We need a reusable 1 litre centrifuge bottle with a screw cap, for biotech and teaching labs that spin down cell cultures. They fill it with 800 to 1,000 mL of watery sample, spin it, look at the pellet through the wall, pour off and scrape out the rest. Then they wash it in neutral detergent, autoclave it empty at 121 °C for 20 minutes and use it again. Some labs also freeze a closed bottle at -40 °C with about 800 mL in it, and it mustn't leak afterwards.

It goes into a swing-out bucket with a 99 mm bore, 130 mm deep, with a flat floor and a 17 mm corner radius. The floor runs 300 mm from the spindle and the rotor tops out at 7,100 g there. Closed, the bottle can be 195 mm high at most and weigh 230 g empty. The mouth has to be at least 45 mm clear for a spatula. A gloved hand should get it tight with 3 N m or less and have the cap off within two turns. Somebody will always crank it to 5 N m, and that mustn't strip anything.

We expect to sell 50,000 a year, and it should leave our works for under €4, because labs buy these by the dozen and compare prices. We're a small plastics moulding shop. Our blowing head gives a 40 mm extruded tube and we can't blow injected preforms. Inside threads deeper than 1 mm don't release from our moulds. Can you work out a design?

The designer's answer:

## What the spin does to a litre of water

At 7,100 g and 300 mm radius, ω² = 7,100 × 9.81 / 0.3 = 232,000 s⁻². With a litre in, the surface stands about 161 mm above the bucket floor, or 139 mm from the spindle. The pressure is ½ρω²(R² − 0.139²):

- about 8 MPa at the floor;
- 1.1 MPa at the bucket's mouth, 130 mm up.

A free plastic wall cannot hold 8 MPa: at 2.8 mm thick its hoop stress would be 8 × 47.7 / 2.8 = 136 MPa. The bucket must carry the wall, heel and base. The bottle has to reach the bucket before it is overstrained, and carry itself only above the bucket's mouth.

The cap sits where the field is still about 3,000 g. It is pressed towards the base, so the spin pushes it onto the neck.

## Filling the bucket

The body is 98.2 mm in diameter, which leaves 0.4 mm a side in the bore. Swelling by that much strains the wall 0.4 / 49.1 = 0.8%, or about 19 MPa in polycarbonate. I allow 21 MPa, a third of yield. A body only 0.1 mm under size already exceeds that, and blowing scatters more, so the body's tolerance and the strain at its lower end must be settled before release.

The 17.5 mm heel follows the bucket's 17 mm corner. The base is nearly flat, with a dish of only 0.25 mm that lies down on the floor without yielding. A deep push-up would have to be flattened by 8 MPa.

| Choice | Options | Decision |
|---|---|---|
| Body | 98.2 mm; 90 mm for easy loading | 98.2 mm. A 90 mm body has 4.5 mm of play a side, 10% strain, and needs about 205 mm of height |
| Mouth | 45 mm bore; 54.4 mm bore; full body width | 54.4 mm. A 45 mm bore widens the unsupported shoulder from 19 to 24 mm a side. At full width the cap's span grows from 58 to about 96 mm and its bending stress 2.7 times |
| Bottle material | PC; PP; polysulfone | PC. PP is cloudy; polysulfone takes more autoclaving but costs several times as much |
| Seal | loose gasket; flat rim contact; ring moulded on the cap | moulded ring. A gasket is another piece to buy, wash and lose; flat contact alone depends on how hard the user twists |

## A wall between two limits

Above the bucket, a 2.8 mm wall sees at most 1.1 × 47.7 / 2.8 = 19 MPa of hoop stress. At 2 mm it would be about 27 MPa, over my limit. At 3.5 mm the bottle alone would weigh about 235 g. So the wall is 2.8 mm, and above the bucket it may nowhere be thinner than 1.1 × 47.7 / 21 = 2.5 mm.

The capacity to the brim is 968 mL in the cylinder, 30 under the shoulder and 48 in the neck, less 15 for the rounded corners: about 1,031 mL. A litre stands about 13 mm below the rim. The rim is at 174 mm and the closed height is 177 mm.

The shoulder slopes at 20° and joins the wall with a 12 mm radius. This keeps the bottle short, but the last liquid runs off the shoulder only when the bottle is tilted past 160°.

## Sealing without a gasket

A thin ring hangs from the cap's ceiling into a 15° conical seat in the mouth. Its knee is 55.8 mm across and meets the seat where that is 55.3 mm, so it is squeezed 0.25 mm a side. The softer PP gives way elastically against the stiffer PC.

At -40 °C the squeeze shrinks:

- PP contracts more than PC: 5.5 × 10⁻⁵ × 60 K × 28 mm = 0.09 mm;
- moulding shrinkage scatters by perhaps 0.3% of 28 mm = 0.08 mm;
- the seat may be 0.03 mm off.

That leaves 0.05 mm.

A low bead on the ceiling, 58 mm across, then lands on the rim. It stops the cap, makes a second seal and carries the cap in the spin. The cap weighs 0.14 N, so at 3,000 g it presses with about 420 N on 0.5 × π × 58 = 91 mm², or 4.6 MPa.

## A thread that opens in a turn and a half

The thread has one start, is right-handed and has a 4.23 mm pitch, with 1.5 turns engaged. The cap comes free after 555°. A 3 mm pitch over the same height would need more than two turns.

The neck thread stands outside the full neck wall, 60 mm at the root and 62.4 mm at the crest, so it takes nothing from the wall. The cap's thread is 1 mm deep, our limit, and overlaps the neck's by 0.75 mm a side. The lead angle is about 1.2° against a friction angle of about 11°, so the cap stays where it is set.

The load flanks lean only 10°, so tightening hardly spreads the skirt. At 5 N m and a low friction of 0.12, the axial pull is at most 5,000 / (0.12 × (30.8 + 29) + 0.67) = 640 N. Over 1.5 turns of 0.75 mm overlap that is 3 MPa on the flanks, far below PP's yield of about 30 MPa. The bead sees 7 MPa, or about 12 MPa with the spin added.

## Two pieces, two moulds

| Piece | Material | Process | What it asks of the shape |
|---|---|---|---|
| Bottle | PC, clear | blown from an extruded tube in a split mould; rim faced and seat bored on a lathe | even wall, large radii at heel and shoulder, shallow base details, outside thread cut in the mould |
| Cap | PP medical, unpigmented | injection-moulded, gated in the middle of the top, on an unscrewing core | walls near 2 mm, 0.6° draft, thread running into the ceiling, a hold against turning |

A 40 mm tube blown to 98.2 mm grows 2.5 times at the body but only 1.5 times at the neck. An even wall needs a head that varies the tube's thickness; whether ours can must be settled first. Closing the tube leaves a weld across the base, half the tube's girth long: π × 40 / 2 = 63 mm. It ends just short of the heel and lies on the bucket's floor. Its tail is trimmed flush.

A blown bore is not round enough for a seal, so the seat is turned. It is 4.5 mm deep and runs out into the bore without a ledge. The lathe grips the plain neck below the thread, so the seat runs true to it. This is the only machining.

The cap's skirt carries 90 fine upright ribs for a gloved hand. Twenty-four notches in its lower edge hold it in a toothed ring while the core unscrews.

Nothing is bought in.

## From mould to box

1. Let both mouldings cool and finish shrinking; face the bottle's rim and bore its seat.
2. Gauge the body and threads, inspect seat and ring, and blow out dust.
3. Stand the bottle up, lower the cap and screw it down until the bead lands.
4. Leak-test and spin-test samples from each lot, then pack.

## Check against the brief

| Target | Verdict |
|---|---|
| 1 litre | met: about 1,031 mL to the brim |
| Bucket, 99 mm bore, 17 mm corner | met: 98.2 mm body, 17.5 mm heel |
| Height up to 195 mm | met: 177 mm |
| Empty mass up to 230 g | met: 158 cm³ × 1.2 = 190 g, plus a 14 g cap, about 204 g |
| Mouth at least 45 mm | met: 54.4 mm |
| Cap off within two turns | met: 1.54 turns |
| Tight at 3 N m or less | open: about 2.7 N m at a friction of 0.2; a dry, rough seat would need more. Scatter can raise the squeeze to 0.36 mm, and the ring alone then takes 2.1 × 0.36 / 0.25 = 3.0 N m. The ring must get thinner, then be tested |
| 5 N m without stripping | met: about 3 MPa on average on the flanks, a tenth of yield, which leaves room for an uneven share between the turns |
| 7,100 g | to be tested, on new bottles and after repeated autoclaving |
| No leak after -40 °C | to be tested: 0.05 mm of squeeze left before the PP relaxes; the cap needs a PP grade that isn't brittle at -40 °C; 800 mL freezes to about 870 mL, which fits |
| 121 °C, 20 minutes | to be tested; empty, with the cap lying loose, as there is no vent |
| Pellet visible | met: clear PC |
| Under €4 | not costed, so not shown: resin, machine time, lathe work, tests and moulds must be added up before release; served by two pieces, no gasket, PC and one short lathe operation |
| 50,000 a year | served by one mould for each piece, if a bottle takes two minutes at most: 50,000 × 2 / 60 = 1,670 hours, about a year of one shift |

Weak spots that stay open:

- **Base weld.** No sum proves its strength, so the 7,100 g rating depends on spin tests of each lot.
- **Shoulder and cap top.** I estimate up to 15 MPa in the shoulder and up to 9 MPa in the cap's top, which may sag 0.6 mm. Both need the same test.
- **Sealing ring.** PP relaxes under constant squeeze, and the bead's pressure fades with it. A lasting set of over 0.05 mm can open the ring at -40 °C, so the set must be measured and the squeeze corrected.
- **Use.** Below 80% full the wall can buckle in the spin, so the instructions must forbid it. Repeated autoclaving weakens PC, and alkalis and strong solvents craze it; neutral detergent doesn't, if rinsed off before autoclaving.

A bottle weakened by many autoclavings could burst in the rotor. So before release we autoclave a set of bottles again and again, and spin them at 7,100 g with a litre in after each round. The bottle is sold for half the rounds that the whole set survives, and its instructions state that number. Until the test is done, the number is unknown.

design.py (build123d, millimetres) builds the pieces and their assembly, and ends with product, the parts list, where each made piece names the folder of its shop programs. Its other words: bodies: what moves as one, the first standing still; joints: a tree, each at 0 in the pose drawn; holds_by: the pair that keeps a setting, or hand, or load; stops: copies that meet at the end of a range; order: each copy with the way it comes from, and how far; show: about six seconds of the product at work; comes_out: pulls right out; yearly: how many are made in a year; spec: the ratings, loads, sizes and flows of such a product; lead: screwed in along its way; fills: oil, gas, sand, potting or vacuum in a vessel, not drawn.

FILE: design.py
from math import pi, radians, tan

from build123d import *


HEIGHT = 177

# Neck finish on bottle and cap: 63 mm, semi-buttress, one start, right hand, 6 turns an inch.
NECK_D = 60  # the thread stands outside the neck's full wall
PITCH = 4.23
TURNS = 1.5  # engaged when the cap is tight
NECK_TURNS = 1.75  # runs on past the start of the cap's thread
CAP_TURNS = 3  # runs into the ceiling, so that the core can unscrew
THREAD_DEPTH = 1.2
CAP_THREAD_DEPTH = 1
THREAD_PLAY = 0.5  # on the diameter at the cap's mouth; the draft leaves 0.35 at the top turn
CREST_W = 1
LOAD_FLANK = 10
BACK_FLANK = 45
RUN_OUT_R = 4  # each end of a thread curves into its wall
RUN_OUT_ANGLE = 50
RIDGE_FOOT = 0.3  # how far a thread's section reaches into its wall
THREAD_Z = 170.4  # load flank at the neck thread's start, which leaves 1.2 of plain neck under the rim, exact size

# Bottle
BODY_D = 98.2  # goes into the bucket of a 1 L rotor
WALL = 2.8
HEEL_R = 17.5
BASE_RING_D = 46
BASE_RING_W = 2
BASE_RING_DEPTH = 0.3
PUSH_UP = 0.25  # a dish so shallow that it lies down on the bucket's floor without yielding
GATE_MARK_D = 10
GATE_MARK_DEPTH = 0.3  # so shallow that the base shrinks clear of the mould
SHOULDER_Z = 155.5  # where the shoulder's slope meets the neck
SHOULDER_SLOPE = 20
SHOULDER_R = 12
NECK_R = 3
RIM_Z = 174
RIM_CHAMFER = 0.3
MOUTH_D = NECK_D - 2 * WALL
SEAT_H = 4.5  # tapered seat for the cap's sealing ring, cut deeper than the blown bore strays
SEAT_ANGLE = 15
SEAT_D = MOUTH_D + 2 * SEAT_H * tan(radians(SEAT_ANGLE))

# Cap
CAP_D = 68.2
CAP_H = 16
CAP_Z = HEIGHT - CAP_H
SKIRT_D = 67
BAND_H = 1.5
EDGE_R = 2
DRAFT = 0.6
PANEL_D = 61
PANEL_DEPTH = 0.4
PANEL_WALL = 2.1
DIMPLE_D = 10
DIMPLE_DEPTH = 0.5
GATE_D = 2
RIBS = 90
RIB_R = 0.8
RIB_CIRCLE_D = 66.4
NOTCHES = 24  # hold the cap while its core unscrews
NOTCH_W = 1.5
NOTCH_H = 0.8
NOTCH_DEPTH = 1.8  # from the outside, so that it ends short of the turning core
NOTCH_DRAFT = 10
LEAD_IN_D = 63.6  # chamfer that centres the cap on the neck
LEAD_IN_H = 1
CORNER_R = 1.2  # between skirt and ceiling
ROOT_R = 0.4  # at the sealing ring's root
CEILING = CAP_H - PANEL_DEPTH - PANEL_WALL
CAP_BORE = NECK_D + 2 * THREAD_DEPTH + THREAD_PLAY  # at the start of its thread
CAP_THREAD_Z = THREAD_Z - TURNS * PITCH + (CAP_BORE - NECK_D) / 2 * tan(radians(LOAD_FLANK)) - CAP_Z  # flank on flank

# Sealing ring under the cap's ceiling: its knee wedges into the seat
SQUEEZE = 0.25  # a side
KNEE_DEPTH = 2.8  # below the rim
RING_WALL = 0.7  # at the knee
RING_NOSE = 0.5  # lead-in below the knee
RING_TIP = 0.5
RING_DRAFT = 3  # thickens the ring toward its root
KNEE_D = SEAT_D - 2 * KNEE_DEPTH * tan(radians(SEAT_ANGLE)) + 2 * SQUEEZE
KNEE_Z = RIM_Z - KNEE_DEPTH - CAP_Z
SEAL_TURN = round(360 * SQUEEZE / tan(radians(SEAT_ANGLE)) / PITCH)  # degrees from first touch to tight

# Sealing bead round the ring: it lands on the rim, ends the travel, and bears the cap in the spin
BEAD_D = 58
BEAD_W = 0.5
BEAD_FOOT = 0.8
BEAD_Z = RIM_Z - CAP_Z


def corner(sketch, r, z):
    return sketch.vertices().sort_by_distance((r, z))[0]


def ridge(root_d, depth, turns):
    """A thread on root_d, inward if depth is negative. Its load flank looks down, starts at +x and z = 0, and winds down."""
    root, side = root_d / 2, depth / abs(depth)
    load, back = tan(radians(LOAD_FLANK)), tan(radians(BACK_FLANK))
    foot, crest, crest_z, high = root - side * RIDGE_FOOT, root + depth, abs(depth) * load, abs(depth) + RIDGE_FOOT
    helix = Helix(PITCH, turns * PITCH, root).rotate(Axis.X, 180)
    run_out = Axis((root - side * RUN_OUT_R, 0, 0), (0, -side * PITCH, side * pi * root_d))
    with BuildPart() as thread:
        with BuildSketch(Plane.XZ) as section:
            Polygon((foot, crest_z - high * load), (crest, crest_z), (crest, crest_z + CREST_W),
                    (foot, crest_z + CREST_W + high * back), align=None)
        sweep(path=helix, is_frenet=True)
        for turn, axis in ((0, run_out), (turns, -run_out)):
            end = Pos(0, 0, -turn * PITCH) * Rot(0, 0, -360 * turn)
            revolve(end * section.sketch, axis.located(end), RUN_OUT_ANGLE)
    return thread.part


def neck_thread():
    return Pos(0, 0, THREAD_Z) * ridge(NECK_D, THREAD_DEPTH, NECK_TURNS)


def cap_thread():
    """Upside down, and starting TURNS further round than the neck's."""
    thread = Pos(0, 0, CAP_THREAD_Z) * Rot(0, 0, -360 * TURNS) * Rot(180, 0, 0) * ridge(CAP_BORE, -CAP_THREAD_DEPTH, CAP_TURNS)
    return split(thread, Plane.XY.offset(CEILING + RIDGE_FOOT), Keep.BOTTOM)


def bottle_outside(top):
    """The bottle as a solid, with its plain neck running up to z = top."""
    body, neck, ring = BODY_D / 2, NECK_D / 2, BASE_RING_D / 2
    shoulder = SHOULDER_Z - (body - neck) * tan(radians(SHOULDER_SLOPE))
    with BuildPart() as outside:
        with BuildSketch(Plane.XZ) as half:
            with BuildLine():
                mark = TangentArc((0, PUSH_UP + GATE_MARK_DEPTH), (GATE_MARK_D / 2, PUSH_UP), tangent=(1, 0))
                groove = SagittaArc((ring - BASE_RING_W / 2, 0), (ring + BASE_RING_W / 2, 0), BASE_RING_DEPTH)
                Line(mark @ 1, groove @ 0)
                Polyline(groove @ 1, (body, 0), (body, shoulder), (neck, SHOULDER_Z), (neck, top), (0, top), mark @ 0)
            make_face()
            fillet(corner(half, body, 0), HEEL_R)
            fillet(corner(half, body, shoulder), SHOULDER_R)
            fillet(corner(half, neck, SHOULDER_Z), NECK_R)
        revolve()
    return outside.part


def make_bottle():
    thread = neck_thread()
    with BuildPart() as bottle:
        add(bottle_outside(RIM_Z))
        offset(amount=-WALL, openings=bottle.faces().sort_by(Axis.Z)[-1])
        # Seat of the seal, and the rim's edge
        with Locations((0, 0, RIM_Z - SEAT_H / 2)):
            Cone(MOUTH_D / 2, SEAT_D / 2, SEAT_H, mode=Mode.SUBTRACT)
        chamfer(bottle.faces().sort_by(Axis.Z)[-1].outer_wire().edges(), RIM_CHAMFER)
        add(thread)
    return bottle.part


def grip_rib():
    """One grip rib: a drafted round with a domed top."""
    top = CAP_H - EDGE_R - RIB_R
    top_r = RIB_R - (top - BAND_H) * tan(radians(DRAFT))
    with BuildPart() as rib:
        with BuildSketch(Plane.XZ):
            with BuildLine():
                side = Polyline((0, top + top_r), (0, BAND_H), (RIB_R, BAND_H), (top_r, top))
                TangentArc(side @ 1, side @ 0, tangent=side % 1)
            make_face()
        revolve()
    return rib.part


def skirt_notches():
    """The room of the notches in the skirt's edge."""
    with BuildPart() as notches:
        with BuildSketch():
            with PolarLocations(CAP_D / 2, NOTCHES):
                Rectangle(2 * NOTCH_DEPTH, NOTCH_W)
        extrude(amount=NOTCH_H, taper=NOTCH_DRAFT)
    return notches.part


def make_cap():
    lean = tan(radians(DRAFT))
    band, skirt, lead_in, knee, bead = CAP_D / 2, SKIRT_D / 2, LEAD_IN_D / 2, KNEE_D / 2, BEAD_D / 2
    edge = skirt - (CAP_H - BAND_H) * lean
    inside_low, inside_high = (CAP_BORE / 2 - (z - CAP_THREAD_Z) * lean for z in (LEAD_IN_H, CEILING))
    panel = CAP_H - PANEL_DEPTH
    ring_lean = (CEILING - KNEE_Z) * tan(radians(RING_DRAFT))
    bore = knee - RING_WALL
    rib, notches, thread = grip_rib(), skirt_notches(), cap_thread()
    with BuildPart() as cap:
        with BuildSketch(Plane.XZ) as half:
            # Top and skirt
            with BuildLine():
                dimple = TangentArc((0, panel - DIMPLE_DEPTH), (DIMPLE_D / 2, panel), tangent=(1, 0))
                Polyline(dimple @ 1, (PANEL_D / 2 - PANEL_DEPTH, panel), (PANEL_D / 2, CAP_H), (edge, CAP_H), (skirt, BAND_H),
                         (band - BAND_H * lean, BAND_H), (band, 0), (lead_in, 0),
                         (inside_low, LEAD_IN_H), (inside_high, CEILING), (0, CEILING), dimple @ 0)
            make_face()
            fillet(corner(half, edge, CAP_H), EDGE_R)
            fillet(corner(half, inside_high, CEILING), CORNER_R)
            # Sealing ring
            Polygon((bore - ring_lean, CEILING), (bore, KNEE_Z - RING_NOSE), (bore + RING_TIP, KNEE_Z - RING_NOSE),
                    (knee, KNEE_Z), (knee + ring_lean, CEILING), align=None)
            fillet([corner(half, r, CEILING) for r in (bore - ring_lean, knee + ring_lean)], ROOT_R)
            # Sealing bead
            Polygon((bead - BEAD_FOOT / 2, CEILING), (bead - BEAD_W / 2, BEAD_Z), (bead + BEAD_W / 2, BEAD_Z),
                    (bead + BEAD_FOOT / 2, CEILING), align=None)
        revolve()
        add(thread)
        # Gate pip in the dimple
        with Locations((0, 0, CEILING)):
            Cylinder(GATE_D / 2, CAP_H - CEILING, align=(Align.CENTER, Align.CENTER, Align.MIN))
        with PolarLocations(RIB_CIRCLE_D / 2, RIBS):
            add(rib)
        add(notches, mode=Mode.SUBTRACT)
    return cap.part


if __name__ == "__main__":
    assembly = Compound(children=[
        Location((0, 0, 0)) * make_bottle(),  # Bottle-1
        Location((0, 0, CAP_Z)) * make_cap(),  # Cap-1
    ])

FREE_TURN = 360 * TURNS + 15  # the run-outs have passed each other
ON_RIBS = [CAP_D / 2, 0, CAP_Z + CAP_H / 2]
ON_WALL = [BODY_D / 2, 0, HEIGHT / 2]
RING_NMM = 2100  # torque at the ring's full squeeze, with a friction of 0.2
TIGHT_NMM = 2700  # with the bead pressed onto the rim
FULL_N = 11.8  # weight with a litre of water
CAP_N = 0.14
AIR_N = 2  # air driven through 0.4 of play in the bucket at 25 mm/s
BUCKET_DEPTH = 130
LIFT = 100
CAP_LIFT = 20

product = {
    "name": "Polycarbonate centrifuge bottle, 1000 mL, with screw cap",
    "yearly": 50000,
    "pieces": {
        "Bottle": {"folder": "bottle", "material": "PC", "finish": "clear"},
        "Cap": {"folder": "cap", "material": "PP medical", "finish": "#e4e5e7 plastic"},  # unpigmented and translucent
    },
    "bodies": {"bottle": ["Bottle-1"], "cap": ["Cap-1"]},
    # 0 is tight: the ring is squeezed in its seat and the bead lies on the rim
    "joints": [{"name": "cap", "type": "screw", "on": "bottle", "moves": "cap", "at": [0, 0, RIM_Z], "axis": [0, 0, 1], "pitch": PITCH,
                "range": [0, FREE_TURN], "comes_out": True, "holds_by": ["Cap-1", "Bottle-1"]}],
    "stops": [{"joint": "cap", "at": 0, "between": ["Cap-1", "Bottle-1"]}],
    "order": [{"put": ["Bottle-1"]}, {"put": ["Cap-1"], "from": [0, 0, 1], "travel": CAP_LIFT, "lead": PITCH, "at": [0, 0, RIM_Z]}],
    "show": [{"move": {"cap": FREE_TURN}, "seconds": 3}, {"move": {"cap": 0}, "seconds": 3}],
    "fills": [{"in": "Bottle-1", "of": "water", "litres": 1}],
    "spec": {
        "size": [BODY_D, BODY_D, HEIGHT],
        "mates": [],  # bucket and neck have their makers' own sizes
        # Autoclaved only empty, with the cap loose; frozen with 900 mL at most;
        # spun only 80% full or more, in a swinging bucket that bears wall, heel and base; rcf holds at the base
        "wetted": ["Bottle-1", "Cap-1"], "meets": ["water", "autoclave"], "range_c": [-40, 121], "rcf": 7100,
        "acts": [
            {"act": "lift", "mate": "bench", "from": 0, "to": LIFT, "grip": "Bottle-1", "at": ON_WALL,
             "by": ["weight"], "curve": [[0, 0], [1, FULL_N], [LIFT, FULL_N]], "source": "worked"},
            {"act": "lower into bucket", "mate": "1 L rotor bucket", "from": BUCKET_DEPTH, "to": 0, "grip": "Cap-1", "at": ON_RIBS,
             "by": ["weight", "back pressure"], "curve": [[BUCKET_DEPTH, -FULL_N], [1, AIR_N - FULL_N], [0, 0]], "source": "worked"},
            {"act": "lift out of bucket", "mate": "1 L rotor bucket", "from": 0, "to": BUCKET_DEPTH, "grip": "Cap-1", "at": ON_RIBS,
             "by": ["weight", "suction"], "curve": [[0, 0], [1, FULL_N + AIR_N], [BUCKET_DEPTH, FULL_N]], "source": "worked"},
            {"act": "screw cap open", "joint": "cap", "from": 0, "to": FREE_TURN, "grip": "Cap-1", "at": ON_RIBS, "hold": "Bottle-1",
             "by": [["Cap-1", "Bottle-1"]], "curve": [[0, 0], [3, TIGHT_NMM / 2], [SEAL_TURN, 30], [FREE_TURN, 10]], "source": "worked"},
            {"act": "take cap off", "mate": "bottle neck", "from": 0, "to": CAP_LIFT, "grip": "Cap-1", "at": ON_RIBS, "hold": "Bottle-1",
             "by": ["weight"], "curve": [[0, 0], [1, CAP_N], [CAP_LIFT, CAP_N]], "source": "worked"},
            # Degrees of tilt against the wrist's torque
            {"act": "tilt to pour off", "mate": "beaker", "from": 0, "to": 120, "grip": "Bottle-1", "at": ON_WALL,
             "by": ["weight"], "curve": [[0, 0], [30, 55], [60, 135], [70, 125], [90, 30], [100, 10], [120, 15]], "source": "worked"},
            {"act": "set cap on", "mate": "bottle neck", "from": CAP_LIFT, "to": 0, "grip": "Cap-1", "at": ON_RIBS, "hold": "Bottle-1",
             "by": ["weight"], "curve": [[CAP_LIFT, -CAP_N], [1, -CAP_N], [0, 0]], "source": "worked"},
            {"act": "screw cap close", "joint": "cap", "from": FREE_TURN, "to": 0, "grip": "Cap-1", "at": ON_RIBS, "hold": "Bottle-1",
             "by": [["Cap-1", "Bottle-1"]], "curve": [[FREE_TURN, 10], [SEAL_TURN, 30], [1, RING_NMM], [0, TIGHT_NMM]], "source": "worked"},
        ],
    },
}
